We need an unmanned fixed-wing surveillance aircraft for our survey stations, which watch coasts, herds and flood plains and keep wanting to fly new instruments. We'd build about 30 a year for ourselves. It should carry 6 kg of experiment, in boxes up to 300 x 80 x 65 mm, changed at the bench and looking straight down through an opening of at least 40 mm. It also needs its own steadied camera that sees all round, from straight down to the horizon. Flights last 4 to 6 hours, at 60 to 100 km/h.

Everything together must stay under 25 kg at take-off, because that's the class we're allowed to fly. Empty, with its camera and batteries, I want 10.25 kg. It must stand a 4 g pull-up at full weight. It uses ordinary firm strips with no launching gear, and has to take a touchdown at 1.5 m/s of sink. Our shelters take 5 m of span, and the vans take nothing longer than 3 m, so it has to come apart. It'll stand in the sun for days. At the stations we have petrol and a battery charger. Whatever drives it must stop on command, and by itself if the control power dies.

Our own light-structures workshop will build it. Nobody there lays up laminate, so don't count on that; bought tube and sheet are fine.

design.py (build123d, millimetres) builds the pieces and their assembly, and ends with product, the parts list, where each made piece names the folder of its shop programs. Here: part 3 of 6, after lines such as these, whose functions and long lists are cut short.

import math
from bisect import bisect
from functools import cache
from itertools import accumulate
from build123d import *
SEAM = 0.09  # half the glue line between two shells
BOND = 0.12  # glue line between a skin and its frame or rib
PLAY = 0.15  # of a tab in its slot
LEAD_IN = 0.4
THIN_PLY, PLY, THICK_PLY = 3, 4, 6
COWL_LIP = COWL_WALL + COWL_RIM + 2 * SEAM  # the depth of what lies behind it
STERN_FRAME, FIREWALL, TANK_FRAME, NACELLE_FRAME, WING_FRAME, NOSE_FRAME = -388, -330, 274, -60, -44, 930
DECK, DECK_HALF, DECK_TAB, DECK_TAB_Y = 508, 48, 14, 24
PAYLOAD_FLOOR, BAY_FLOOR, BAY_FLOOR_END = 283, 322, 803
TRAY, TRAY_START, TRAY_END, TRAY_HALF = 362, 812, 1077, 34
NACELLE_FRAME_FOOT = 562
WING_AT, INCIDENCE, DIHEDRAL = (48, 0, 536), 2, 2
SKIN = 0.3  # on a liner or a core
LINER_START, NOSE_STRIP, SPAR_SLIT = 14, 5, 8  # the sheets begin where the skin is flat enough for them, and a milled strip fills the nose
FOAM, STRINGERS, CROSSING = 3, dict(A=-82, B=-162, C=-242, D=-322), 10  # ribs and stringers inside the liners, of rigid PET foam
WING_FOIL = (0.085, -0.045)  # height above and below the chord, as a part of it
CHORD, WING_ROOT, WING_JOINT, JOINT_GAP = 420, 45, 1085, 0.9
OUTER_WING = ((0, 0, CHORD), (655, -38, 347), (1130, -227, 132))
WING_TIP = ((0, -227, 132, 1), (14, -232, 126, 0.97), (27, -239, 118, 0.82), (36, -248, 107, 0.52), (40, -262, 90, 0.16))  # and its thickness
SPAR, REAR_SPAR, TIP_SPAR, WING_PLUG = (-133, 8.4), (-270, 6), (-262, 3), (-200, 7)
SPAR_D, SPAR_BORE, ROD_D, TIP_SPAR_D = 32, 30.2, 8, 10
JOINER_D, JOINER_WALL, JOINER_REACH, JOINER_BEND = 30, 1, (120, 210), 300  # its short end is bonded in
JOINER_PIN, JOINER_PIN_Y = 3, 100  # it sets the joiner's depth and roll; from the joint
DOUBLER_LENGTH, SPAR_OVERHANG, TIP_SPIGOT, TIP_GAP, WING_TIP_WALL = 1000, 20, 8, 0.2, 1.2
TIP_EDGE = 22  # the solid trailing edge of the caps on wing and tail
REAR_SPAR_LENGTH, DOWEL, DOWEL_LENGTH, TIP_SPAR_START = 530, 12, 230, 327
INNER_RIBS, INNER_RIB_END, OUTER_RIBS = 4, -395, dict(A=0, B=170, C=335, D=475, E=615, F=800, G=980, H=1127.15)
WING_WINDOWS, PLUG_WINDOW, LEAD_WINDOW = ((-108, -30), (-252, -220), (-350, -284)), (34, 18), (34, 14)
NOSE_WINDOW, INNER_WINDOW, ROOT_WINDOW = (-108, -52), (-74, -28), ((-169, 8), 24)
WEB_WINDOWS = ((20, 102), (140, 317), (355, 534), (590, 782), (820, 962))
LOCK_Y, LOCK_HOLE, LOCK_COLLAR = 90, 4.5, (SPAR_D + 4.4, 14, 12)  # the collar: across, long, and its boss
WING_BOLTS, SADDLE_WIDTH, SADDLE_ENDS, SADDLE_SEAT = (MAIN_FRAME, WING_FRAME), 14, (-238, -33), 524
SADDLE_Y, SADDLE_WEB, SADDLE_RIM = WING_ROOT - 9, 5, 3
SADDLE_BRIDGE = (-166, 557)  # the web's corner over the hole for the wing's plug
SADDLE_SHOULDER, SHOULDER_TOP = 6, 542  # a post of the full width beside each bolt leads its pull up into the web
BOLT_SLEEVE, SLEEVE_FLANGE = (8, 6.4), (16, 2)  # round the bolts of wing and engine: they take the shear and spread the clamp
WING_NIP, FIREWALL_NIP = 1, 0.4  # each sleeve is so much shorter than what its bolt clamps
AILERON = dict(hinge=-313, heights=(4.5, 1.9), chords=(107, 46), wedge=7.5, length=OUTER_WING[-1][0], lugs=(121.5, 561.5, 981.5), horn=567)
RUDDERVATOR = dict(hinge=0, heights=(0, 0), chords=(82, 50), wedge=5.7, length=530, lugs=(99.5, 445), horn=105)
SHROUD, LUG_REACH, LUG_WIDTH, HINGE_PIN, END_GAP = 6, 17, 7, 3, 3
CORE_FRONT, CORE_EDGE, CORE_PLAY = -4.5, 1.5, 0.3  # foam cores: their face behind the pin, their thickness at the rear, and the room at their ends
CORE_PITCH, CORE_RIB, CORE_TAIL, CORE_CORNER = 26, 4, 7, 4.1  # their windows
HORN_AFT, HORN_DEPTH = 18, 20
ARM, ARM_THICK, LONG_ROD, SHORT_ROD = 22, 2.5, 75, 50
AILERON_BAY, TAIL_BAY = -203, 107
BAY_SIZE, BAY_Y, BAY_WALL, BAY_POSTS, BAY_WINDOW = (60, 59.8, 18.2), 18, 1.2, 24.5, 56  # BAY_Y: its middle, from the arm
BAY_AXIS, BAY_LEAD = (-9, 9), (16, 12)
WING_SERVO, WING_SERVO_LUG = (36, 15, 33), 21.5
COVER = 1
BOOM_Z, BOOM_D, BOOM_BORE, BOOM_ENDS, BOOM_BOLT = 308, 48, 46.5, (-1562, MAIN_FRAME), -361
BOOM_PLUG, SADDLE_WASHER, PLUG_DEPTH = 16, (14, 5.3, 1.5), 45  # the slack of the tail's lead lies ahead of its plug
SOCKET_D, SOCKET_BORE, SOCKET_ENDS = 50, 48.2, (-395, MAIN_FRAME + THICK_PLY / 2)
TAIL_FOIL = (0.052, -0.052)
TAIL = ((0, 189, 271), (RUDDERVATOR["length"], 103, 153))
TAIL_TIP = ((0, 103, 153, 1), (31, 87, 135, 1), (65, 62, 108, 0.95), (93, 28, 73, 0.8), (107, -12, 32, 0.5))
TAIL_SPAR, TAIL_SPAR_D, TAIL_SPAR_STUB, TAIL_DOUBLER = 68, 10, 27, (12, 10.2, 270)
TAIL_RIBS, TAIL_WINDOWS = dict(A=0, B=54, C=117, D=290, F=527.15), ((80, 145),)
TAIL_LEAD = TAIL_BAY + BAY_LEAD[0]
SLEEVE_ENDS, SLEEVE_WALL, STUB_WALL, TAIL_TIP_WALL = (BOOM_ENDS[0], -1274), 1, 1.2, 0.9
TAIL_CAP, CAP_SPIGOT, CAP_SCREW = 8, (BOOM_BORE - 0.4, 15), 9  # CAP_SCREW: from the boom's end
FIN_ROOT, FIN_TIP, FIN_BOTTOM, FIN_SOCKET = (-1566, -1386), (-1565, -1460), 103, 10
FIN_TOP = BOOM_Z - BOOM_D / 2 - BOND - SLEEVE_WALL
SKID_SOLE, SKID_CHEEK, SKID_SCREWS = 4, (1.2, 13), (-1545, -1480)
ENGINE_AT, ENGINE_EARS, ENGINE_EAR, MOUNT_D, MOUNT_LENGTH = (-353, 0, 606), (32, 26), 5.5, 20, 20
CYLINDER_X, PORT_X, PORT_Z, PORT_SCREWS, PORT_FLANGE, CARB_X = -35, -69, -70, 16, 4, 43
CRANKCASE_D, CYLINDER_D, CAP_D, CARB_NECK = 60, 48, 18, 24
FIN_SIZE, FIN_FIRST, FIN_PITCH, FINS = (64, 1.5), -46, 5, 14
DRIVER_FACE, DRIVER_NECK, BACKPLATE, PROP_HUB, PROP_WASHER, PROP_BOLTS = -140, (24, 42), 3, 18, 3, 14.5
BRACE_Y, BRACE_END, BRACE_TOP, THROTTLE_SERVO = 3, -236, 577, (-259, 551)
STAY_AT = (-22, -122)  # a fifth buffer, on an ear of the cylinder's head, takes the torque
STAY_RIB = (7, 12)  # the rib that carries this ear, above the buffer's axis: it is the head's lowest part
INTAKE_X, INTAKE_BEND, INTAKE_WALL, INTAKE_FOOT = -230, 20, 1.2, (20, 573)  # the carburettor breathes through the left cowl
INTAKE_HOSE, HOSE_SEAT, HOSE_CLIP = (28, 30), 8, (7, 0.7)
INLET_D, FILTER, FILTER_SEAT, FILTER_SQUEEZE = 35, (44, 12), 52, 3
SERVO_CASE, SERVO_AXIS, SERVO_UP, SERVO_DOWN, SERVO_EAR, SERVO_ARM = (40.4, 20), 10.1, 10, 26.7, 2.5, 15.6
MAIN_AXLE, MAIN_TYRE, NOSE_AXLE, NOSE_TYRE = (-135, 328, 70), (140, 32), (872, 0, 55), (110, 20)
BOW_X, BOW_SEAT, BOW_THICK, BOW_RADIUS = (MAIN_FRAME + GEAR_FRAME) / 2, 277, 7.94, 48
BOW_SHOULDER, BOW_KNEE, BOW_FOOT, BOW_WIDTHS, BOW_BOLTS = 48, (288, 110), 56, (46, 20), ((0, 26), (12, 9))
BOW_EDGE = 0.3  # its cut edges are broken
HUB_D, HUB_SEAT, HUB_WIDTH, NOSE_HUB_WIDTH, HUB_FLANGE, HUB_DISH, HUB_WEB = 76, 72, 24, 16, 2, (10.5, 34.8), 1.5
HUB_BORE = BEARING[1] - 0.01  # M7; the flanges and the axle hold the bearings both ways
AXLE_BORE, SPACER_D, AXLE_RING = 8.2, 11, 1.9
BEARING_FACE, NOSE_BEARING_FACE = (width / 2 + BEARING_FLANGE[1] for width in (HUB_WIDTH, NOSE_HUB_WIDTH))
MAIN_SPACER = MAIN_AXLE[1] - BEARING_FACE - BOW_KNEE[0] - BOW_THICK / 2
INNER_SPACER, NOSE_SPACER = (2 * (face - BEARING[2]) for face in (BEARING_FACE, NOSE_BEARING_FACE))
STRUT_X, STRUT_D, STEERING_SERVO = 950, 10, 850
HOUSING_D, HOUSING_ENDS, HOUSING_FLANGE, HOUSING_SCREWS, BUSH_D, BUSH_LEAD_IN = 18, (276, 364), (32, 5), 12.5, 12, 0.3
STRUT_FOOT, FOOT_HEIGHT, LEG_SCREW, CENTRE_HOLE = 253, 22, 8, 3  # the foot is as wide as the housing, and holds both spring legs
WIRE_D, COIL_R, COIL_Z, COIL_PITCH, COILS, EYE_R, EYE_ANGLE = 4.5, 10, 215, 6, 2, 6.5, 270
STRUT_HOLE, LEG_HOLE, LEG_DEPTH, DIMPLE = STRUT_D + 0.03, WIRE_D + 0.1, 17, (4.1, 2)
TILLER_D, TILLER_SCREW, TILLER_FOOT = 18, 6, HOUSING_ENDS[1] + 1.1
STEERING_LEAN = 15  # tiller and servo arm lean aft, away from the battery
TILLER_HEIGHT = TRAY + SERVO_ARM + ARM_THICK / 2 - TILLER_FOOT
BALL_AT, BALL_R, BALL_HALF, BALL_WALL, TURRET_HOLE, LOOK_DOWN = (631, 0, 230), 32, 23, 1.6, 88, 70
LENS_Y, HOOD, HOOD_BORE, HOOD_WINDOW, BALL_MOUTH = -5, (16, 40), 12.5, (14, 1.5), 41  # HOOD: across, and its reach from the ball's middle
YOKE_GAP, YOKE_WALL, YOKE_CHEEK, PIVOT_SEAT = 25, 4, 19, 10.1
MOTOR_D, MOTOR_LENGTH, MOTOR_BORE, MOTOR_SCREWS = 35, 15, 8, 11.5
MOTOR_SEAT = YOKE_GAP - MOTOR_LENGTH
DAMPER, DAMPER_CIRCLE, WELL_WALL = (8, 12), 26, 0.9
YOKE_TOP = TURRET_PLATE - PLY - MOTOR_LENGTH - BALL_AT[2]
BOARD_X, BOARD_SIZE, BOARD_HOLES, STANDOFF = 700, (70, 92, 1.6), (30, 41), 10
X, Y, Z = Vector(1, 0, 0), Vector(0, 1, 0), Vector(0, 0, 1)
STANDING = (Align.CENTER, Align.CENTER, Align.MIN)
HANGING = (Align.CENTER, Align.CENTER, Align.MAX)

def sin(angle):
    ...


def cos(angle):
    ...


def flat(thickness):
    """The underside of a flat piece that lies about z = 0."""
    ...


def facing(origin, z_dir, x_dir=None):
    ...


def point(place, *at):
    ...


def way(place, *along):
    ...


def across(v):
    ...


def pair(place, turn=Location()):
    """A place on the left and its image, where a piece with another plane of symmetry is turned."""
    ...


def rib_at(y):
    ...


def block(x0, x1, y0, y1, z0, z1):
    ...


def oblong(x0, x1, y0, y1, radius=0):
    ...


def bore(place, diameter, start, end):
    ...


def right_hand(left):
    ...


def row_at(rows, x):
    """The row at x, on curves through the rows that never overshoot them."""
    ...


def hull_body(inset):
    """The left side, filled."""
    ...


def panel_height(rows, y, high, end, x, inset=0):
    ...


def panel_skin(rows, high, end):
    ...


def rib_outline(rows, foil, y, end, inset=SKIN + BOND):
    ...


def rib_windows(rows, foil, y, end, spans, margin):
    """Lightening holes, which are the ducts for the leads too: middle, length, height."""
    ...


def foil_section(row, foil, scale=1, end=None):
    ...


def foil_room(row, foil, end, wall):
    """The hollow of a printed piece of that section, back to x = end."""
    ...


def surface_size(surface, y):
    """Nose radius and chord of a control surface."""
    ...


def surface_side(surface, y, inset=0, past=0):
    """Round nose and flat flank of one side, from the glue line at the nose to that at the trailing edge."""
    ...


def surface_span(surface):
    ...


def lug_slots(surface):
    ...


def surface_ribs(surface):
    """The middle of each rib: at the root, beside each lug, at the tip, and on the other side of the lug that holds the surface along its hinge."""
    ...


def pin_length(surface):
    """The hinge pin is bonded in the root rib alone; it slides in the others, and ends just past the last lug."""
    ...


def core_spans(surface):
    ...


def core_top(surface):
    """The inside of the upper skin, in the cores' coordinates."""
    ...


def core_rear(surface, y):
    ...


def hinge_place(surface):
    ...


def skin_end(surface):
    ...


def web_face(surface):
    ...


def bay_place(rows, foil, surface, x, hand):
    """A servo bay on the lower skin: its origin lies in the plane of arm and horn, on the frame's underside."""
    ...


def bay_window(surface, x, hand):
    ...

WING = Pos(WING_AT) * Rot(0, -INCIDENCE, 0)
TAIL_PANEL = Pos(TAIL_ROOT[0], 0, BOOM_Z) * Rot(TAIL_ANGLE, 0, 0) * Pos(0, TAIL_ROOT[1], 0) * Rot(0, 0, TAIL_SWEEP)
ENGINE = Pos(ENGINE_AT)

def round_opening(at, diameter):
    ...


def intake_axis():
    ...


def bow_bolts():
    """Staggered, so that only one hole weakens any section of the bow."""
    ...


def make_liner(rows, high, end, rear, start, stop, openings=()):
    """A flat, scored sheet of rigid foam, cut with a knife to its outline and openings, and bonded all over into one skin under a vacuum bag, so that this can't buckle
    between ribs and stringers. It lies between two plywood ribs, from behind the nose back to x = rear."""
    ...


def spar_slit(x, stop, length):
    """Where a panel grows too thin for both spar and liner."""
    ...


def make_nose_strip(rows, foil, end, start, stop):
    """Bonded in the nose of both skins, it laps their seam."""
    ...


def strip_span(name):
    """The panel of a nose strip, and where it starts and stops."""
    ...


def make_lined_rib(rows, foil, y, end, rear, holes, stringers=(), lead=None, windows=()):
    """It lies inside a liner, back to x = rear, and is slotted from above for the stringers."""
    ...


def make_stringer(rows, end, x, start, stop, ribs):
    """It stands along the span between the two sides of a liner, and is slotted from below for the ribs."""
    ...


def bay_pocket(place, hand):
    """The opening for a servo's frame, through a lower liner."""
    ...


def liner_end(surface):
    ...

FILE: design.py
@cache
def make_tip_liner_left(side):
    openings = [] if side else [spar_slit(TIP_SPAR[0], OUTER_RIBS["H"], 25)]
    return make_liner(OUTER_WING, WING_FOIL[side], skin_end(AILERON), liner_end(AILERON), OUTER_RIBS["E"], OUTER_RIBS["H"], openings)


def make_tip_liner_right(side):
    return right_hand(make_tip_liner_left(side))


@cache
def make_outer_stringer():
    return make_stringer(OUTER_WING, skin_end(AILERON), STRINGERS["B"], OUTER_RIBS["A"], OUTER_RIBS["E"], [OUTER_RIBS[letter] for letter in "BCD"])


@cache
def make_tip_stringer():
    return make_stringer(OUTER_WING, skin_end(AILERON), STRINGERS["B"], OUTER_RIBS["E"], OUTER_RIBS["F"], [])


@cache
def make_wing_saddle():
    """Bonded round both spars, and bolted down on the deck: a web, with a foot, a ring round each spar, a boss and a shoulder for each bolt and a post for the nacelle frame."""
    (rear, front), top = SADDLE_ENDS, NACELLE_FRAME_FOOT + 5
    spar, rear_spar, lead = (point(WING, x, 0, z) for x, z in (SPAR, REAR_SPAR, WING_PLUG))
    aft, fore = WING_BOLTS[0] + 10, NACELLE_FRAME + 7
    with BuildSketch() as outline:
        Polygon((rear, DECK), (front, DECK), (front, SADDLE_SEAT), (fore, SADDLE_SEAT), (fore, top), (spar.X - 10, top), SADDLE_BRIDGE, (aft, SHOULDER_TOP),
                (aft, SADDLE_SEAT), (WING_BOLTS[0] - 10, SADDLE_SEAT), (rear_spar.X + 6, rear_spar.Z + 8), (rear, rear_spar.Z + 8), align=None)
    with BuildSketch() as flanges:
        add([oblong(rear, front, DECK, DECK + SADDLE_RIM), oblong(NACELLE_FRAME - 6, fore, NACELLE_FRAME_FOOT - 4, top)])
        add([oblong(WING_BOLTS[0] - 8, aft, DECK, SADDLE_SEAT), oblong(spar.X + 8, front, DECK, SADDLE_SEAT)])
        add([oblong(x, x + SADDLE_SHOULDER, DECK, SHOULDER_TOP) for x in (aft, fore - SADDLE_SHOULDER)])
        for at, d in ((spar, SPAR_D), (rear_spar, ROD_D)):
            with Locations((at.X, at.Z)):
                Circle(d / 2 + SADDLE_RIM)
    with BuildPart() as saddle:
        extrude(Plane.XZ * outline.sketch, SADDLE_WEB / 2, both=True)
        extrude(Plane.XZ * flanges.sketch, SADDLE_WIDTH / 2, both=True)
        add([bore(facing(at, Y), d, -SADDLE_WIDTH, SADDLE_WIDTH) for at, d in ((spar, SPAR_D + PLAY), (rear_spar, ROD_D + PLAY), (lead, 26), (Vector(spar.X - 35, 0, spar.Z - 6), 20))], mode=Mode.SUBTRACT)
        add(block(NACELLE_FRAME - (PLY + PLAY) / 2, NACELLE_FRAME + (PLY + PLAY) / 2, -SADDLE_WIDTH, SADDLE_WIDTH, NACELLE_FRAME_FOOT, 600), mode=Mode.SUBTRACT)
        with Locations(*[(x, 0, SADDLE_SEAT) for x in WING_BOLTS]):
            Hole((BOLT_SLEEVE[0] + 0.3) / 2, SADDLE_SEAT - DECK)
    return saddle.part


@cache
def make_sleeve(length):
    """z = 0 is under its flange."""
    with BuildPart() as sleeve:
        Cylinder(SLEEVE_FLANGE[0] / 2, SLEEVE_FLANGE[1], align=STANDING)
        Cylinder(BOLT_SLEEVE[0] / 2, length, align=HANGING)
        Hole(BOLT_SLEEVE[1] / 2)
    return sleeve.part


def make_wing_sleeve():
    """It ends free inside the deck, so that its bolt, at 2 N m, always clamps saddle and deck on the frame."""
    return make_sleeve(SADDLE_SEAT - DECK + THICK_PLY - WING_NIP)


def make_firewall_sleeve():
    return make_sleeve(THICK_PLY - FIREWALL_NIP)


def joiner_path():
    """Two straights and the bend of the dihedral, from inboard, about the bend's corner."""
    tangent = JOINER_BEND * sin(DIHEDRAL / 2) / cos(DIHEDRAL / 2)
    out = Vector(0, cos(DIHEDRAL), sin(DIHEDRAL))
    return Wire([Edge.make_line(-Y * JOINER_REACH[0], -Y * tangent), Edge.make_tangent_arc(-Y * tangent, Y, out * tangent), Edge.make_line(out * tangent, out * JOINER_REACH[1])])


def make_joiner():
    with BuildPart() as joiner:
        with BuildSketch(Plane.XZ.offset(JOINER_REACH[0])):
            Circle(JOINER_D / 2)
            Circle(JOINER_D / 2 - JOINER_WALL, mode=Mode.SUBTRACT)
        sweep(path=joiner_path())
        add(bore(Rot(DIHEDRAL, 0, 0) * Pos(0, LOCK_Y + JOINT_GAP / 2, 0), LOCK_HOLE, -JOINER_D, 0), mode=Mode.SUBTRACT)
        add(bore(facing((0, -JOINER_PIN_Y, 0), X), JOINER_PIN + 0.1, -JOINER_D, JOINER_D), mode=Mode.SUBTRACT)
    return joiner.part


def lock_seat():
    """The foot of the lock collar, just inside the lower skin, on which the panel's lock screw bears."""
    return round(panel_height(OUTER_WING, LOCK_Y, WING_FOIL[1], skin_end(AILERON), SPAR[0]) + SKIN + 0.2, 1)


def make_lock_collar():
    ring, length, boss = LOCK_COLLAR
    with BuildPart() as collar:
        Cylinder(ring / 2, length, rotation=(90, 0, 0))
        Cylinder(boss / 2, SPAR[1] - lock_seat(), align=HANGING)
        Cylinder((SPAR_D + PLAY) / 2, length + 2, rotation=(90, 0, 0), mode=Mode.SUBTRACT)
        Cylinder(2.5, 40, align=HANGING, mode=Mode.SUBTRACT)
    return collar.part


def lock_opening():
    return round_opening((SPAR[0], LOCK_Y), 10)


@cache
def make_outer_upper_skin_left():
    with BuildPart() as skin:
        add(panel_skin(OUTER_WING, WING_FOIL[0], skin_end(AILERON)))
    return skin.part


def make_outer_upper_skin_right():
    return right_hand(make_outer_upper_skin_left())


@cache
def make_outer_lower_skin_left():
    with BuildPart() as skin:
        add(panel_skin(OUTER_WING, WING_FOIL[1], skin_end(AILERON)))
        extrude(bay_window(AILERON, AILERON_BAY, 1), 40, dir=-Z, mode=Mode.SUBTRACT)
        extrude(lock_opening(), 40, dir=-Z, mode=Mode.SUBTRACT)
    return skin.part


def make_outer_lower_skin_right():
    return right_hand(make_outer_lower_skin_left())


@cache
def make_lined_outer_rib(letter):
    """Of foam; only C, which holds the tip spar's inner end, is of plywood."""
    y, inboard = OUTER_RIBS[letter], letter < "E"
    holes = [(SPAR, SPAR_D)] * inboard + [(TIP_SPAR, TIP_SPAR_D)] * (y > TIP_SPAR_START)
    return make_lined_rib(OUTER_WING, WING_FOIL, y, skin_end(AILERON), liner_end(AILERON), holes, [STRINGERS["B"]] * inboard, WING_PLUG if inboard else None, [NOSE_WINDOW] * (letter == "C"))


@cache
def make_outer_rib(letter):
    y, end = OUTER_RIBS[letter] + THIN_PLY, skin_end(AILERON)
    outline = rib_outline(OUTER_WING, WING_FOIL, y, end)
    spar, tip_spar = (SPAR, SPAR_D + PLAY), (TIP_SPAR, TIP_SPAR_D + PLAY)
    dowel = ((REAR_SPAR[0], REAR_SPAR[1] - DOWEL * sin(DIHEDRAL) / 2), ROD_D + 0.5)  # the panel slides on at the dihedral's slant
    with BuildPart() as rib:
        with BuildSketch(flat(THIN_PLY)):
            add(outline)
            add(oblong(web_face(AILERON) + THIN_PLY, outline.bounding_box().max.X - (NOSE_STRIP + 0.3 if letter == "E" else 2), -50, 50), mode=Mode.INTERSECT)  # the nose strip passes E
            for at, d in dict(A=(spar, dowel), E=(spar, tip_spar), H=(tip_spar,))[letter]:
                with Locations(at):
                    Circle(d / 2, mode=Mode.SUBTRACT)
            for at, length, height in rib_windows(OUTER_WING, WING_FOIL, y, end, WING_WINDOWS[:1] * (letter != "H"), 6):
                with Locations(at):
                    SlotOverall(length, height, mode=Mode.SUBTRACT)
            if letter == "A":
                with Locations(WING_PLUG):
                    SlotOverall(*PLUG_WINDOW, mode=Mode.SUBTRACT)  # the plug is mated first, and passes through here with its slack
        extrude(amount=THIN_PLY)
    return rib.part


def make_rear_web(rows, foil, surface, windows=()):
    """It closes the panel ahead of the control surface, and carries the hinge lugs."""
    top, bottom = ([(row[0], panel_height(rows, row[0], high, skin_end(surface), web_face(surface), SKIN + BOND)) for row in rows] for high in foil)
    with BuildPart() as web:
        with BuildSketch(flat(THIN_PLY)):
            Polygon(*bottom, *reversed(top), align=None)
            with Locations(*[(y, point(hinge_place(surface), 0, y, 0).Z) for y in surface["lugs"]]):
                Circle(2.1, mode=Mode.SUBTRACT)
            for start, end in windows:
                high, low = (row_at(edge, end)[0] for edge in (top, bottom))
                with Locations(((start + end) / 2, (high + low) / 2)):
                    SlotOverall(end - start, round(high - low - 13), mode=Mode.SUBTRACT)
        extrude(amount=THIN_PLY)
    return web.part


def make_wing_web():
    return make_rear_web(OUTER_WING, WING_FOIL, AILERON, WEB_WINDOWS)


def make_tip(rows, foil, spar, spar_d, wall):
    """A hollow cap, with a hole for the spar and one to let the powder out."""
    room = [foil_room((max(y, 1.5), nose, chord), [high * scale for high in foil], nose - chord + TIP_EDGE, wall) for y, nose, chord, scale in rows if scale > 0.75]
    with BuildPart() as tip:
        add(Solid.make_loft([foil_section(row, foil, row[3]) for row in rows]))
        add(Solid.make_loft(room), mode=Mode.SUBTRACT)
        add([bore(facing((x, 0, spar[1]), Y), d, -1, 4) for x, d in ((spar[0], spar_d + PLAY), (spar[0] - 24, 6))], mode=Mode.SUBTRACT)
    return tip.part


@cache
def make_wing_tip_left():
    return make_tip(WING_TIP, WING_FOIL, TIP_SPAR, TIP_SPAR_D, WING_TIP_WALL)


def make_wing_tip_right():
    return right_hand(make_wing_tip_left())


# Control surfaces, their hinges and their servo bays

def make_surface_skin(surface):
    """The upper skin of the left surface; turned over, it is the lower skin of the right one."""
    def section(y):
        outside, inside = surface_side(surface, y), surface_side(surface, y, SKIN)
        return Wire([*outside, Edge.make_line(outside[1] @ 1, inside[1] @ 1), *inside, Edge.make_line(inside[0] @ 0, outside[0] @ 0)])
    with BuildPart() as skin:
        add(Solid.make_loft([section(y) for y in surface_span(surface)], ruled=True))
        with BuildSketch():
            add(lug_slots(surface))
        extrude(amount=30, mode=Mode.SUBTRACT)
    return skin.part


@cache
def make_aileron_skin_left():
    return make_surface_skin(AILERON)


def make_aileron_skin_right():
    return right_hand(make_aileron_skin_left())


@cache
def make_ruddervator_skin_left():
    return make_surface_skin(RUDDERVATOR)


def make_ruddervator_skin_right():
    return right_hand(make_ruddervator_skin_left())


def make_surface_rib(surface, k):
    wedge, y = surface["wedge"], surface_ribs(surface)[k]
    radius = surface_size(surface, y)[0] - SKIN - BOND + SEAM / 4
    shoulder, tail = (-radius * sin(wedge), radius * cos(wedge)), ((cos(wedge) - radius) / sin(wedge), 1)
    with BuildPart() as rib:
        with BuildSketch(flat(THIN_PLY)):
            with BuildLine():
                ThreePointArc((shoulder[0], -shoulder[1]), (radius - 2 * SEAM, 0), shoulder)  # room for the glue behind the skins' seam
                Polyline(shoulder, tail, (tail[0], -tail[1]), (shoulder[0], -shoulder[1]))
            make_face()
            if y < pin_length(surface):
                Circle(HINGE_PIN / 2 + 0.05, mode=Mode.SUBTRACT)
        extrude(amount=THIN_PLY)
    return rib.part


def make_aileron_rib(k):
    return make_surface_rib(AILERON, k)


def make_ruddervator_rib(k):
    return make_surface_rib(RUDDERVATOR, k)


def core_outline(surface, k):
    start, stop = core_spans(surface)[k]
    count = round((stop - start - CORE_RIB) / CORE_PITCH)
    pitch = (stop - start - CORE_RIB) / count
    with BuildSketch() as sketch:
        Polygon((core_rear(surface, start), start), (CORE_FRONT, start), (CORE_FRONT, stop), (core_rear(surface, stop), stop), align=None)
        for y in (start + pitch * (j + 1) for j in range(count)):
            add(oblong(round(core_rear(surface, y) + CORE_TAIL), CORE_FRONT - CORE_RIB, y - pitch + CORE_RIB, y, CORE_CORNER), mode=Mode.SUBTRACT)
    return sketch.sketch


def make_core(surface, k):
    """A wedge of rigid foam between two ribs, bonded to both skins: its front bar closes the torsion box, and its ribs hold the flanks. Turned over, it fits the right side."""
    with BuildPart() as core:
        extrude(core_outline(surface, k), 30, dir=Z)
        split(bisect_by=core_top(surface), keep=Keep.BOTTOM)
    return core.part


@cache
def make_aileron_core(k):
    return make_core(AILERON, k)


@cache
def make_ruddervator_core(k):
    return make_core(RUDDERVATOR, k)


@cache
def make_hinge_lug():
    with BuildPart() as lug:
        with BuildSketch(Plane.XZ.offset(-LUG_WIDTH / 2)):
            Circle(3.2)
            add(oblong(0, LUG_REACH, -2.2, 2.2))
            Circle(HINGE_PIN / 2 + 0.12, mode=Mode.SUBTRACT)
        extrude(amount=LUG_WIDTH)
        with BuildSketch(Plane.YZ.offset(LUG_REACH)):
            RectangleRounded(22, 8, 2)
        extrude(amount=-2)
        with BuildSketch(Plane.YZ.offset(LUG_REACH)):
            Circle(2)
        extrude(amount=THIN_PLY - 0.3)
    return lug.part


@cache
def make_horn():
    eye = (HORN_AFT - 2, -HORN_DEPTH)
    with BuildPart() as horn:
        with BuildSketch():
            RectangleRounded(26, 14, 3)
        extrude(amount=-1.6)
        with BuildSketch(Plane.XZ.offset(-ARM_THICK / 2)):
            Polygon((-9, -1), (eye[0] - 3, eye[1] + 1), (eye[0] + 3, eye[1] + 1), (12, -1), align=None)
            with Locations(eye):
                Circle(3.2)
                Circle(1.1, mode=Mode.SUBTRACT)
        extrude(amount=ARM_THICK)
    return horn.part


def bay_corners(hand=1):
    return [(x * BAY_POSTS, hand * BAY_Y + y * BAY_POSTS) for x in (-1, 1) for y in (-1, 1)]

@cache
def make_servo_frame_left():
    """Bonded in an opening of the liner, beside a rib; the servo is screwed to its posts, and the cover to its corners."""
    length, width, height = BAY_SIZE
    lugs, seat = [(x * WING_SERVO_LUG, WING_SERVO_LUG) for x in (-1, 1)], BAY_AXIS[1] + 1
    with BuildPart() as frame:
        with Locations((0, BAY_Y, 0)):
            Box(length, width, height, align=STANDING)
            Box(length - 2 * BAY_WALL, width - 2 * BAY_WALL, height - BAY_WALL, align=STANDING, mode=Mode.SUBTRACT)
        with Locations(*[(x * 1.04, BAY_Y + (y - BAY_Y) * 1.04, 0) for x, y in bay_corners()]):
            Box(7.5, 7.5, height, align=STANDING)
        with Locations(*[(x + math.copysign(2.3, x), y, seat) for x, y in lugs]):
            Box(11, 8, height - seat, align=STANDING)
        with Locations(*[(x, y, 0) for x, y in bay_corners()], *[(x, y, seat) for x, y in lugs]):
            Cylinder(0.85, 7, align=STANDING, mode=Mode.SUBTRACT)
        add([bore(facing((BAY_LEAD[0], BAY_Y, BAY_LEAD[1]), Y * side), 8, width / 2 - 3, width) for side in (-1, 1)], mode=Mode.SUBTRACT)  # for the lead
    return frame.part


def make_servo_frame_right():
    return right_hand(make_servo_frame_left())


def make_servo_cover():
    with BuildPart() as cover:
        with BuildSketch(flat(COVER)):
            with Locations((0, BAY_Y)):
                RectangleRounded(BAY_WINDOW - 0.8, BAY_WINDOW - 0.8, 3.6)
            with Locations((BAY_AXIS[0], 0)):
                SlotOverall(27, ARM_THICK + 2, mode=Mode.SUBTRACT)
            with Locations(*bay_corners()):
                Circle(1.2, mode=Mode.SUBTRACT)
        extrude(amount=COVER)
    return cover.part


# Boom and tail

def make_boom_socket():
    with BuildPart() as socket:
        with BuildSketch(Plane.YZ.offset(SOCKET_ENDS[0] - BOOM_BOLT)):
            Circle(SOCKET_D / 2)
            Circle(SOCKET_BORE / 2, mode=Mode.SUBTRACT)
        extrude(amount=SOCKET_ENDS[1] - SOCKET_ENDS[0])
        Cylinder(2.6, 2 * SOCKET_D, rotation=(90, 0, 0), mode=Mode.SUBTRACT)
    return socket.part


def make_boom_plug():
    """Bonded in the boom. Each of the two bolts draws an insert against the boom's wall, and so clamps that to the socket; the leads pass above and below."""
    radius = (BOOM_BORE - PLAY) / 2
    with BuildPart() as plug:
        with BuildSketch(Plane.YZ.offset(-BOOM_PLUG / 2)):
            Circle(radius - 2.5)
            Rectangle(BOOM_D, 12, mode=Mode.SUBTRACT)
        windows = extrude(amount=BOOM_PLUG, mode=Mode.PRIVATE)
        Cylinder(radius, BOOM_PLUG, rotation=(0, 90, 0))
        chamfer(plug.edges().filter_by(GeomType.CIRCLE), LEAD_IN)
        add(windows, mode=Mode.SUBTRACT)
        with Locations(*[facing(Y * side * radius, Y * side) for side in (1, -1)]):
            Hole(3, 11)
    return plug.part


@cache
def make_saddle_washer():
    """z = 0 is the crest of the tube that it lies on, along x."""
    outside, inside, thick = SADDLE_WASHER
    with BuildPart() as washer:
        with Locations((0, 0, thick)):
            Cylinder(outside / 2, 2 * thick, align=HANGING)
        add(bore(facing((0, 0, -SOCKET_D / 2), X), SOCKET_D, -outside, outside), mode=Mode.SUBTRACT)
        Hole(inside / 2)
    return washer.part


@cache
def make_tail_upper_skin_left():
    with BuildPart() as skin:
        add(panel_skin(TAIL, TAIL_FOIL[0], skin_end(RUDDERVATOR)))
    return skin.part


def make_tail_upper_skin_right():
    return right_hand(make_tail_upper_skin_left())


@cache
def make_tail_lower_skin_left():
    with BuildPart() as skin:
        add(panel_skin(TAIL, TAIL_FOIL[1], skin_end(RUDDERVATOR)))
        extrude(bay_window(RUDDERVATOR, TAIL_BAY, -1), 40, dir=-Z, mode=Mode.SUBTRACT)
    return skin.part


def make_tail_lower_skin_right():
    return right_hand(make_tail_lower_skin_left())


@cache
def make_tail_rib(letter):
    y, end, root = TAIL_RIBS[letter] + THIN_PLY, skin_end(RUDDERVATOR), letter == "A"
    outline = rib_outline(TAIL, TAIL_FOIL, y, end, SKIN + 2 * SEAM)
    with BuildPart() as rib:
        with BuildSketch(flat(THIN_PLY)):
            add(outline)
            add(oblong(web_face(RUDDERVATOR) + THIN_PLY, outline.bounding_box().max.X - 2, -50, 50), mode=Mode.INTERSECT)
            with Locations((TAIL_SPAR, 0)):
                Circle(((TAIL_DOUBLER[0] if root else TAIL_SPAR_D) + PLAY) / 2, mode=Mode.SUBTRACT)
            for at, length, height in rib_windows(TAIL, TAIL_FOIL, y, end, TAIL_WINDOWS * root, 4.5):
                with Locations(at):
                    SlotOverall(length, height, mode=Mode.SUBTRACT)
        extrude(amount=THIN_PLY)
    return rib.part


@cache
def make_lined_tail_rib(letter):
    y = TAIL_RIBS[letter]
    holes = [((TAIL_SPAR, 0), TAIL_DOUBLER[0] if y < TAIL_DOUBLER[2] - TAIL_SPAR_STUB else TAIL_SPAR_D), *[((TAIL_LEAD, 0), 9)] * (letter == "B")]
    return make_lined_rib(TAIL, TAIL_FOIL, y, skin_end(RUDDERVATOR), liner_end(RUDDERVATOR), holes)


@cache
def make_tail_liner_left(side):
    openings = [spar_slit(TAIL_SPAR, TAIL_RIBS["F"], 100), *[bay_pocket(bay_place(TAIL, TAIL_FOIL, RUDDERVATOR, TAIL_BAY, -1), -1)] * side]
    return make_liner(TAIL, TAIL_FOIL[side], skin_end(RUDDERVATOR), liner_end(RUDDERVATOR), TAIL_RIBS["A"], TAIL_RIBS["F"], openings)


def make_tail_liner_right(side):
    return right_hand(make_tail_liner_left(side))


@cache
def make_tail_nose_strip():
    rows, start, stop = strip_span("tail")
    return make_nose_strip(rows, TAIL_FOIL, skin_end(RUDDERVATOR), start, stop)


def make_tail_web():
    return make_rear_web(TAIL, TAIL_FOIL, RUDDERVATOR)


@cache
def make_tail_tip_left():
    return make_tip(TAIL_TIP, TAIL_FOIL, (TAIL_SPAR, 0), TAIL_SPAR_D, TAIL_TIP_WALL)


def make_tail_tip_right():
    return right_hand(make_tail_tip_left())


def tail_lead_way():
    return TAIL_PANEL * facing((TAIL_LEAD, 0, 0), -Y)


def cap_screw_hole():
    return bore(facing((BOOM_ENDS[0] + CAP_SCREW, 0, BOOM_Z), Y), 3.4, -30, 30)


def make_tail_root():
    """A sleeve on the boom, with a hollow stub for each panel and a groove for the ventral fin."""
    (rear, front), radius = SLEEVE_ENDS, BOOM_D / 2 + BOND
    boom, spar = facing((0, 0, BOOM_Z), X), TAIL_PANEL * facing((TAIL_SPAR, 0, 0), -Y)
    rows = [(-0.15, *TAIL[0][1:]), (-66, TAIL[0][1] - 6, TAIL[0][2] - 6)]
    web = panel_height(TAIL, 0, TAIL_FOIL[0], None, TAIL_SPAR, STUB_WALL / 2)
    with BuildPart() as stub:
        add(Solid.make_loft([foil_section(row, TAIL_FOIL) for row in rows], ruled=True).moved(TAIL_PANEL))
        add(Solid.make_loft([foil_room((y - STUB_WALL, nose, chord), TAIL_FOIL, -36, STUB_WALL) for y, nose, chord in rows], ruled=True).moved(TAIL_PANEL), mode=Mode.SUBTRACT)
        add([bore(spar, TAIL_DOUBLER[0] + 6, 0.5, 41), block(TAIL_SPAR - 1, TAIL_SPAR + 1, -41, -1, -web, web).moved(TAIL_PANEL)])
        add(bore(spar, TAIL_DOUBLER[0] + PLAY, -1, TAIL_SPAR_STUB + 0.3), mode=Mode.SUBTRACT)
        add(bore(TAIL_PANEL * facing((20, 0, 0), -Y), 8, -1, 4), mode=Mode.SUBTRACT)
        add(bore(boom, 2 * radius + 1, rear - 50, front + 50), mode=Mode.SUBTRACT)
        add(block(rear, front - 2, 0.5, 200, 0, 600), mode=Mode.INTERSECT)
    with BuildPart() as root:
        add(bore(boom, 2 * (radius + SLEEVE_WALL), rear, front))
        add(block(rear, FIN_ROOT[1] + 3, -THIN_PLY / 2 - 1.4, THIN_PLY / 2 + 1.4, FIN_TOP - FIN_SOCKET, BOOM_Z))
        add([stub.part, stub.part.mirror(Plane.XZ)])
        add([bore(boom, 2 * radius, rear - 1, front + 1), cap_screw_hole()], mode=Mode.SUBTRACT)
        add(block(rear - 1, FIN_ROOT[1] + 0.1, -(THIN_PLY + PLAY) / 2, (THIN_PLY + PLAY) / 2, 0, FIN_TOP), mode=Mode.SUBTRACT)
        add([bore(place, 9, -1, 55) for place in pair(tail_lead_way())], mode=Mode.SUBTRACT)
    return root.part


def make_tail_cap():
    """It closes the boom; z points forward from the boom's end."""
    (spigot, length), rim = CAP_SPIGOT, BOOM_D / 2 + SLEEVE_WALL
    with BuildPart() as cap:
        Cylinder(rim, TAIL_CAP, align=HANGING)
        fillet(cap.edges().group_by(Axis.Z)[0], 6)
        Cylinder(spigot / 2, length, align=STANDING)
        chamfer(cap.edges().group_by(Axis.Z)[-1], LEAD_IN)
        with BuildSketch(Plane.XY.offset(length)):
            Circle(spigot / 2 - 1.6)
            with Locations((spigot / 2, 0), (-spigot / 2, 0)):
                Rectangle(14, 9, mode=Mode.SUBTRACT)
        extrude(amount=2.5 - length - TAIL_CAP, mode=Mode.SUBTRACT)
        with Locations(*[facing((side * spigot / 2, 0, CAP_SCREW), X * side) for side in (1, -1)]):
            Hole(2, 9)
    return cap.part


def skid_screws():
    return [(x, FIN_BOTTOM + SKID_SOLE + SKID_CHEEK[1] - 4) for x in SKID_SCREWS]


def fin_outline():
    with BuildSketch() as outline:
        Polygon((FIN_ROOT[0], FIN_TOP), (FIN_TIP[0], FIN_BOTTOM), (FIN_TIP[1], FIN_BOTTOM), (FIN_ROOT[1], FIN_TOP - FIN_SOCKET), (FIN_ROOT[1], FIN_TOP), align=None)
        fillet(outline.vertices().group_by(Axis.Y)[0], 8)
        with Locations(*skid_screws()):
            Circle(1.6, mode=Mode.SUBTRACT)
    return outline.sketch


def make_ventral_fin():
    with BuildPart() as fin:
        extrude(fin_outline(), THIN_PLY / 2, both=True)
        add(block(FIN_ROOT[0] - 1, FIN_ROOT[1], 0, FIN_BOTTOM + SKID_SOLE, -THIN_PLY, THIN_PLY), mode=Mode.SUBTRACT)
    return fin.part


def make_skid():
    """A nylon shoe that takes the runway's wear, and is changed by two screws."""
    gap, sole = THIN_PLY / 2 + PLAY / 2, FIN_BOTTOM + SKID_SOLE
    with BuildPart() as skid:
        extrude(fin_outline(), gap + SKID_CHEEK[0], both=True)
        add([block(FIN_ROOT[0] - 1, FIN_ROOT[1] + 1, sole + SKID_CHEEK[1], FIN_TOP + 1, -9, 9), block(FIN_ROOT[0] - 1, FIN_ROOT[1], sole, FIN_TOP, -gap, gap)], mode=Mode.SUBTRACT)
    return skid.part


# Landing gear

def bow_line():
    """Along the middle of the plate, seen from the nose: the two bend angles and the straights from the centre line to the foot."""
    run, drop = BOW_KNEE[0] - BOW_SHOULDER, BOW_SEAT - BOW_THICK / 2 - BOW_KNEE[1]
    angles = (slope := math.degrees(math.atan2(drop, run))), 90 - slope
    first, second = ((BOW_RADIUS + BOW_THICK / 2) * sin(a / 2) / cos(a / 2) for a in angles)
    return angles, (BOW_SHOULDER - first, math.hypot(run, drop) - first - second, BOW_KNEE[1] - second - BOW_FOOT)


def bow_leg():
    """The leg's straight part: where it starts and ends, each as y, x of its middle, and width."""
    angles, (top, leg, _) = bow_line()
    start = top + (BOW_RADIUS + BOW_THICK / 2) * sin(angles[0])
    return (start, BOW_X, BOW_WIDTHS[0]), (start + leg * cos(angles[0]), MAIN_AXLE[0], BOW_WIDTHS[1])


def make_main_bow():
    angles, (top, leg, foot) = bow_line()
    (_, x0, w0), (_, x1, w1) = bow_leg()
    radius, half = BOW_RADIUS + BOW_THICK / 2, BOW_THICK / 2
    seat = Pos(0, 0, BOW_SEAT - half)
    bend = lambda angle: Pos(0, 0, -radius) * Rot(-angle, 0, 0) * Pos(0, 0, radius)
    thigh = seat * Pos(0, top, 0) * bend(angles[0])
    shin = thigh * Pos(0, leg, 0) * bend(angles[1])
    axle = foot - (MAIN_AXLE[2] - BOW_FOOT)
    wide, narrow = (oblong(x - width / 2, x + width / 2, -half, half) for x, width in ((x0, w0), (x1, w1)))
    wide, narrow = (face.chamfer_2d(BOW_EDGE, BOW_EDGE, face.vertices()).moved(rib_at(0)) for face in (wide, narrow))
    with BuildPart() as bow:
        extrude(wide.moved(seat), top, dir=Y)
        loft([wide.moved(thigh), narrow.moved(thigh * Pos(0, leg, 0))], ruled=True)
        extrude(narrow.moved(shin), foot, dir=way(shin, 0, 1, 0))
        chamfer(bow.faces().sort_by(Axis.Z)[0].edges().filter_by(Axis.X), BOW_EDGE - 0.05)
        add(bore(shin * Pos(x1, axle, 0), 8.4, -BOW_THICK, BOW_THICK), mode=Mode.SUBTRACT)
        for start, face, angle in ((seat * Pos(0, top, 0), wide, angles[0]), (thigh * Pos(0, leg, 0), narrow, angles[1])):
            revolve(face.moved(start), Axis(point(start, 0, 0, -radius), -X), angle)
        mirror(about=Plane.XZ)
        with Locations(*[(x, y, BOW_SEAT) for x, y in bow_bolts()]):
            Hole(2.75, BOW_THICK)
    return bow.part


def make_hub(width):
    half = width / 2
    with BuildPart() as hub:
        with BuildSketch(Plane.XZ):
            add(oblong(HUB_BORE / 2, HUB_D / 2, -half, half))
            add(oblong(HUB_SEAT / 2, HUB_D, HUB_FLANGE - half, half - HUB_FLANGE), mode=Mode.SUBTRACT)
            add([oblong(*HUB_DISH, HUB_WEB / 2, half + 1), oblong(*HUB_DISH, -half - 1, -HUB_WEB / 2)], mode=Mode.SUBTRACT)
        revolve()
        chamfer([e for e in hub.edges().filter_by(GeomType.CIRCLE) if abs(e.radius - HUB_BORE / 2) < 0.01], LEAD_IN)
    return hub.part


@cache
def make_spacer(outside, inside, length):
    with BuildPart() as spacer:
        Cylinder(outside / 2, length, align=STANDING)
        Hole(inside / 2)
    return spacer.part


def make_axle_spacer():
    return make_spacer(SPACER_D + 1, AXLE_BORE, MAIN_SPACER)


def make_bearing_spacer():
    return make_spacer(SPACER_D, AXLE_BORE, INNER_SPACER)


def make_axle_ring():
    return make_spacer(SPACER_D, AXLE_BORE, AXLE_RING)


def make_nose_spacer():
    return make_spacer(SPACER_D, AXLE_BORE, NOSE_SPACER)


def make_strut_housing():
    """Its flange bears under the nose tray; z = 0 is its top."""
    length, flange = HOUSING_ENDS[1] - HOUSING_ENDS[0], TRAY - PLY - HOUSING_ENDS[1]
    with BuildPart() as housing:
        Cylinder(HOUSING_D / 2, length, align=HANGING)
        chamfer(housing.edges().filter_by(GeomType.CIRCLE), LEAD_IN)
        with Locations((0, 0, flange)):
            Cylinder(HOUSING_FLANGE[0] / 2, HOUSING_FLANGE[1], align=HANGING)
            with PolarLocations(HOUSING_SCREWS, 3):
                Hole(1.5, HOUSING_FLANGE[1])
        Hole(BUSH_D / 2)
        chamfer([e for e in housing.edges().filter_by(GeomType.CIRCLE) if abs(e.radius - BUSH_D / 2) < 0.01], BUSH_LEAD_IN)
    return housing.part


def strut_length():
    return TILLER_FOOT + TILLER_HEIGHT - STRUT_FOOT


def strut_dimple():
    """The tiller's set screw reaches into it."""
    return Rot(0, 0, STEERING_LEAN) * facing((0, -STRUT_D / 2, strut_length() - TILLER_HEIGHT + TILLER_SCREW), -Y)


def leg_holes():
    return [facing((0, y, 0), -Z) for y in (fork_leg()[2], -fork_leg()[2])]


def leg_screw_holes():
    return pair(facing((HOUSING_D / 2, fork_leg()[2], LEG_SCREW), X))


def make_strut():
    """The two spring legs bear on the floors of their holes in its foot, and the foot on the lower bush; z = 0 is its lower end."""
    with BuildPart() as strut:
        Cylinder(STRUT_D / 2, strut_length(), align=STANDING)
        chamfer(strut.edges().group_by(Axis.Z)[-1], LEAD_IN)
        Cylinder(HOUSING_D / 2, FOOT_HEIGHT, align=STANDING)
        with Locations((0, 0, strut_length())):
            Cone(0, CENTRE_HOLE / 2, CENTRE_HOLE / 2, align=HANGING, mode=Mode.SUBTRACT)
        with Locations(strut_dimple()):
            Hole(DIMPLE[0] / 2, DIMPLE[1])
        with Locations(*leg_holes()):
            Hole(LEG_HOLE / 2, LEG_DEPTH)
        with Locations(*leg_screw_holes()):
            Hole(1.5, HOUSING_D / 2)
    return strut.part


def fork_leg():
    """The angle by which the nose wheel's legs trail, their straight length, and their distance from the centre line above and below the coil."""
    run, drop = STRUT_X - COIL_R - NOSE_AXLE[0], COIL_Z - NOSE_AXLE[2]
    length = math.sqrt(run ** 2 + drop ** 2 - (COIL_R - EYE_R) ** 2)
    angle = math.degrees(math.atan2(run, drop) + math.atan2(COIL_R - EYE_R, length))
    low = NOSE_BEARING_FACE + AXLE_RING + WASHERS[8][2] + WIRE_D / 2
    return angle, length, low - COILS * COIL_PITCH, low


def coil_skew():
    """Each half turn of the coil stands askew by this angle."""
    return math.degrees(math.asin(COIL_PITCH / (4 * COIL_R)))


@cache
def make_spring_leg_left():
    """Spring wire: a shank for the strut, the coil, the trailing leg and an eye for the axle."""
    angle, length, high, low = fork_leg()
    top, coil, axle = Vector(STRUT_X, high, STRUT_FOOT + LEG_DEPTH), Vector(STRUT_X - COIL_R, low, COIL_Z), Vector(NOSE_AXLE[0], low, NOSE_AXLE[2])
    turns = [Vector(STRUT_X - k % 2 * 2 * COIL_R * cos(coil_skew()), high + k * COIL_PITCH / 2, COIL_Z) for k in range(2 * COILS + 1)]
    arc = lambda centre, radius, start, sweep: Edge.make_three_point_arc(*(centre + Vector(cos(a), 0, -sin(a)) * radius for a in (start, start + sweep / 2, start + sweep)))
    bend, eye = arc(coil, COIL_R, 0, angle), arc(axle, EYE_R, angle, EYE_ANGLE)
    with BuildPart() as leg:
        with BuildSketch(Plane(top)):
            Circle(WIRE_D / 2)
        sweep(path=Wire([Edge.make_line(top, turns[0]), *(Edge.make_tangent_arc(turns[k], Z if k % 2 else -Z, turns[k + 1]) for k in range(2 * COILS)),
                         bend, Edge.make_line(bend @ 1, eye @ 0), eye]))
    return leg.part


def make_spring_leg_right():
    return right_hand(make_spring_leg_left())


def arm_outline(hub_radius):
    """A lever of the servos' length along x."""
    lean = math.degrees(math.asin((hub_radius - 3) / ARM))
    with BuildSketch() as sketch:
        with BuildLine():
            a, b = Vector(sin(lean), cos(lean)) * hub_radius, Vector(ARM, 0) + Vector(sin(lean), cos(lean)) * 3
            ThreePointArc(a, (-hub_radius, 0), across(a))
            ThreePointArc(b, (ARM + 3, 0), across(b))
            Line(a, b)
            Line(across(a), across(b))
        make_face()
        with Locations((ARM, 0)):
            Circle(1.05, mode=Mode.SUBTRACT)
    return sketch.sketch


def make_tiller():
    with BuildPart() as tiller:
        Cylinder(TILLER_D / 2, TILLER_HEIGHT - ARM_THICK, align=STANDING)
        extrude(arm_outline(TILLER_D / 2).moved(Pos(0, 0, TILLER_HEIGHT - ARM_THICK)), ARM_THICK, dir=Z)
        Hole(STRUT_HOLE / 2)
        add(bore(facing((0, 0, TILLER_SCREW), -X), 4, 0, TILLER_D), mode=Mode.SUBTRACT)
    return tiller.part


# Intake, built in the aircraft's coordinates

def carburettor_mouth():
    """z points forward, along the intake's hose."""
    return ENGINE * facing((CARB_X + 22, 0, 0), X, Z)


def make_airbox():
    """An elbow from the carburettor's hose to the air filter, on which its bell presses; its foot is forked over the firewall's brace."""
    level, mouth, bell = ENGINE_AT[2], FILTER_SEAT - FILTER[1] + FILTER_SQUEEZE, INLET_D / 2 + 3
    start, bend = point(carburettor_mouth(), 0, 0, INTAKE_HOSE[1] - 2 * HOSE_SEAT), Vector(INTAKE_X - INTAKE_BEND, 0, level)

    def duct(wall):
        radius = CARB_NECK / 2 - wall
        with BuildPart() as body:
            with BuildSketch(Plane(start, z_dir=X)):
                Circle(radius)
            sweep(path=Wire([Edge.make_line(start, bend), Edge.make_tangent_arc(bend, X, (INTAKE_X, INTAKE_BEND, level))]))
            with BuildSketch(Plane((INTAKE_X, 0, level))):
                Polygon((0, INTAKE_BEND), (radius, INTAKE_BEND), (radius, mouth - 16), (bell - wall, mouth - 2), (bell - wall, mouth), (0, mouth), align=None)
            revolve(axis=Axis((INTAKE_X, 0, level), Y))
        return body.part
    fork, length = (PLY + PLAY) / 2, INTAKE_FOOT[0]
    with BuildPart() as airbox:
        add(duct(0))
        add(block(bend.X - length / 2, bend.X + length / 2, BRACE_Y - fork - INTAKE_WALL, BRACE_Y + fork + INTAKE_WALL, INTAKE_FOOT[1], level))
        add([duct(INTAKE_WALL), block(bend.X - length, bend.X + length, BRACE_Y - fork, BRACE_Y + fork, 500, INTAKE_FOOT[1] + 7)], mode=Mode.SUBTRACT)
    return airbox.part


def make_filter_cup():
    """Bonded by its collar in the left cowl's inlet, it holds the filter, which comes off with the cowl."""
    with BuildPart() as cup:
        add(bore(intake_axis(), FILTER[0] + 2 * INTAKE_WALL, FILTER_SEAT - FILTER[1] / 2, 100))
        add(hull_body(COWL_LIP + BOND), mode=Mode.INTERSECT)
        add(hull_body(0) & bore(intake_axis(), INLET_D + 2 * INTAKE_WALL, FILTER_SEAT, 100))
        add([bore(intake_axis(), FILTER[0], 0, FILTER_SEAT), bore(intake_axis(), INLET_D, 0, 100)], mode=Mode.SUBTRACT)
    return cup.part


# Camera turret, about the middle of its ball

def make_yoke():
    outside = YOKE_GAP + YOKE_WALL
    with BuildPart() as yoke:
        with BuildSketch(Plane.XZ.offset(-outside)):
            Circle(YOKE_CHEEK)
            add(oblong(-YOKE_CHEEK, YOKE_CHEEK, 0, YOKE_TOP))
        extrude(amount=2 * outside)
        fillet([e for e in yoke.edges() if abs(e.center().Y) > YOKE_GAP and e.center().Z < YOKE_TOP - 1], YOKE_WALL - 1)
        add(block(-30, 30, -YOKE_GAP, YOKE_GAP, -30, YOKE_TOP - 3), mode=Mode.SUBTRACT)
        with Locations((0, 0, YOKE_TOP)):
            Hole(2.55, 4)
            with PolarLocations(MOTOR_SCREWS, 3):
                Hole(1.4, 4)
        with Locations(facing((0, outside, 0), Y, X)):
            Hole(MOTOR_BORE / 2, YOKE_WALL + 1)
            with PolarLocations(MOTOR_SCREWS, 3):
                Hole(1.4, YOKE_WALL + 1)
        with Locations(facing((0, -outside, 0), -Y)):
            Hole(PIVOT_SEAT / 2, YOKE_WALL + 1)  # bearing 623, bonded
        with Locations(facing((0, outside, YOKE_TOP - 9), Y)):
            Hole(3, YOKE_WALL + 1)  # the camera's lead
    return yoke.part


def make_camera_ball():
    """It looks along x through its hood; the tilt motor lies in its left side, and a lid closes the right."""
    lens = facing((HOOD[1], LENS_Y, 0), X)
    with BuildPart() as ball:
        Sphere(BALL_R)
        add(bore(lens, HOOD[0], -HOOD[1] / 2, 0))
        Sphere(BALL_R - BALL_WALL, mode=Mode.SUBTRACT)
        add(block(-50, 50, -BALL_HALF, BALL_HALF, -50, 50), mode=Mode.INTERSECT)
        with BuildSketch(Plane.XZ.offset(-BALL_HALF)):
            Circle(math.sqrt((BALL_R - 0.5) ** 2 - BALL_HALF ** 2))
        extrude(amount=BALL_WALL)
        add(bore(facing((0, 0, 0), Y), MOTOR_D + 2 + 2 * BALL_WALL, MOTOR_SEAT - 3, BALL_HALF - 1))
        add(bore(facing((0, 0, 0), Y), MOTOR_D + 2, MOTOR_SEAT, BALL_HALF + 1), mode=Mode.SUBTRACT)
        with Locations(facing((0, MOTOR_SEAT - 3, 0), -Y, X)):
            Hole(MOTOR_BORE / 2, 4)
            with PolarLocations(MOTOR_SCREWS, 3):
                Hole(1.4, 4)
        for z in (-7, 7):  # the camera is bonded to these rails, clear of the screws
            add(block(3, 7, MOTOR_SEAT - 6, MOTOR_SEAT - 2, z - 3, z + 3))
            add(block(-15, -11, MOTOR_SEAT - 6, MOTOR_SEAT - 2, z - 2, z + 2))
        with Locations(lens):
            CounterBoreHole(HOOD_BORE / 2, HOOD_WINDOW[0] / 2 + 0.05, HOOD_WINDOW[1], HOOD[1] / 2 - 2)
        with Locations(facing((0, -BALL_HALF, 0), -Y)):
            Hole(BALL_MOUTH / 2, 3)
    return ball.part


def make_ball_lid():
    """z points out of the ball."""
    with BuildPart() as lid:
        Cylinder(BALL_MOUTH / 2 + 1.2, 1.2, align=STANDING)
        Cylinder(BALL_MOUTH / 2 - 0.1, 2, align=HANGING)
        Cylinder(BALL_MOUTH / 2 - BALL_WALL, 2, align=HANGING, mode=Mode.SUBTRACT)
        Cylinder(4.5, 6, align=HANGING)
        Cylinder(2.6, YOKE_GAP - BALL_HALF, align=STANDING)
        Hole(1.6)
        with Locations((0, 0, -2)):
            Cylinder(2, 4, align=HANGING, mode=Mode.SUBTRACT)
    return lid.part


def make_turret_well():
    """Bonded under the avionics floor, it lines the belly's hole and keeps spray out of the bay."""
    axis, outside = Pos(*BALL_AT[:2]), TURRET_HOLE - 0.6
    with BuildPart() as well:
        add(bore(axis, outside, 200, BAY_FLOOR - PLY - BOND))
        add(bore(axis, outside - 2 * WELL_WALL, 200, BAY_FLOOR), mode=Mode.SUBTRACT)
        add(hull_body(0), mode=Mode.INTERSECT)
        mirror(about=Plane.XZ)
    return well.part


def make_power_board():
    with BuildPart() as board:
        with BuildSketch():
            RectangleRounded(*BOARD_SIZE[:2], 3)
            with GridLocations(2 * BOARD_HOLES[0], 2 * BOARD_HOLES[1], 2, 2):
                Circle(1.6, mode=Mode.SUBTRACT)
        extrude(amount=BOARD_SIZE[2])
    return board.part


# Bought units

def make_tube(outside, inside, length, holes=()):
    """Carbon tube or rod along z, with the holes that are drilled on assembly."""
    with BuildPart() as tube:
        Cylinder(outside / 2, length, align=STANDING)
        if inside:
            Hole(inside / 2)
        for hole in holes:
            add(hole, mode=Mode.SUBTRACT)
    return tube.part


def make_boom():
    place = Plane(facing((BOOM_ENDS[0], 0, BOOM_Z), X, Y))
    holes = [bore(facing((BOOM_BOLT, 0, BOOM_Z), Y), 5.2, -30, 30), cap_screw_hole(), *(bore(lead, 9, 0, 55) for lead in pair(tail_lead_way()))]
    return make_tube(BOOM_D, BOOM_BORE, BOOM_ENDS[1] - BOOM_ENDS[0], [place.to_local_coords(hole) for hole in holes])


def make_main_spar(length):
    return make_tube(SPAR_D, SPAR_BORE, length, [bore(facing((0, 0, length / 2 + side * (WING_JOINT - JOINER_PIN_Y)), X), JOINER_PIN + 0.1, -20, 20) for side in (1, -1)])


def make_outer_spar():
    return make_tube(SPAR_D, SPAR_BORE, OUTER_RIBS["E"] + SPAR_OVERHANG, [bore(facing((0, 0, LOCK_Y), Y), LOCK_HOLE, 0, 20)])


@cache
def make_pin(diameter, length, lead_in):
    with BuildPart() as pin:
        Cylinder(diameter / 2, length, align=STANDING)
        chamfer(pin.edges().filter_by(GeomType.CIRCLE), lead_in)
    return pin.part


def engine_ears():
    return [(y * ENGINE_EARS[0], z * ENGINE_EARS[1]) for y in (-1, 1) for z in (-1, 1)]


def make_engine():
    """Single-cylinder two-stroke, inverted, with its carburettor on the crankcase's cover, its exhaust port toward the propeller, and an ear for the stay on its head."""
    shaft, (stay_y, stay_z) = facing((0, 0, 0), -X), STAY_AT
    with BuildPart() as engine:
        with BuildSketch(Plane.YZ):
            Circle(27)
            for y, z in engine_ears():
                SlotCenterPoint((0.75 * y, 0.75 * z), (y, z), 16)
            with Locations((stay_y, stay_z + 2)):
                SlotCenterToCenter(4, 16, rotation=90)
            with Locations(*engine_ears(), STAY_AT):
                Circle(3.3, mode=Mode.SUBTRACT)
        extrude(amount=-ENGINE_EAR)
        add([bore(shaft, CRANKCASE_D, 3, 64), Solid.make_cone(21, 16, 33, Plane(shaft).offset(64)), block(-94, -82, -5, 5, 12, 22)])
        with Locations((CYLINDER_X, 0, -10)):
            Cylinder(CYLINDER_D / 2, 102, align=HANGING)
        with BuildSketch(*[Plane((CYLINDER_X, 0, FIN_FIRST - FIN_PITCH * k)) for k in range(FINS)]):
            RectangleRounded(FIN_SIZE[0], FIN_SIZE[0], 12)
        extrude(amount=FIN_SIZE[1] / 2, both=True)
        with Locations((CYLINDER_X, 0, -112)):
            Cylinder(CAP_D / 2, 34, align=HANGING)  # spark plug under its cap
        add([block(PORT_X, CYLINDER_X, -22, 22, PORT_Z - 10, PORT_Z + 10), block(CYLINDER_X, 0, stay_y - 4, stay_y + 10, stay_z + STAY_RIB[0], stay_z + STAY_RIB[1])])
        add([bore(shaft, CARB_NECK, -CARB_X - 22, 0), block(CARB_X - 14, CARB_X + 14, -15, 15, -14, 14), bore(facing((CARB_X + 6, 0, -9), -Y), 4, 0, 24)])
        add([bore(shaft, 15.1, 50, 100), bore(shaft, 16, -CARB_X - 23, -CARB_X - 8), bore(facing((CARB_X, 0, 0), Y), 4.1, -16, 16)], mode=Mode.SUBTRACT)
        add([bore(facing((PORT_X, y, PORT_Z), X), 4, 0, 9) for y in (-PORT_SCREWS, PORT_SCREWS)], mode=Mode.SUBTRACT)
    return engine.part


def prop_bolts():
    return [(PROP_BOLTS * cos(a), PROP_BOLTS * sin(a)) for a in range(45, 360, 90)]


def make_crankshaft():
    """z points aft from the propeller driver's face; its long hub lets the nacelle run out into the spinner."""
    with BuildPart() as crank:
        Cylinder(7.5, -DRIVER_FACE - 50.5, align=HANGING)
        Cylinder(DRIVER_NECK[0] / 2, DRIVER_NECK[1], align=HANGING)
        Cylinder(22, 8, align=HANGING)
        Cylinder(4.98, 34, align=STANDING)
        with Locations(*prop_bolts()):
            Hole(2.5, 9)
        with Locations((0, 0, 34)):
            Hole(2.5, 14)
    return crank.part


def make_throttle_lever():
    with BuildPart() as lever:
        extrude(arm_outline(4.5).moved(Pos(0, 0, -ARM_THICK / 2)), ARM_THICK, dir=Z)
        Cylinder(2, 36, align=HANGING)
        Cylinder(4, BRACE_Y + PLY / 2 + SERVO_ARM - 15.1, align=HANGING)
    return lever.part
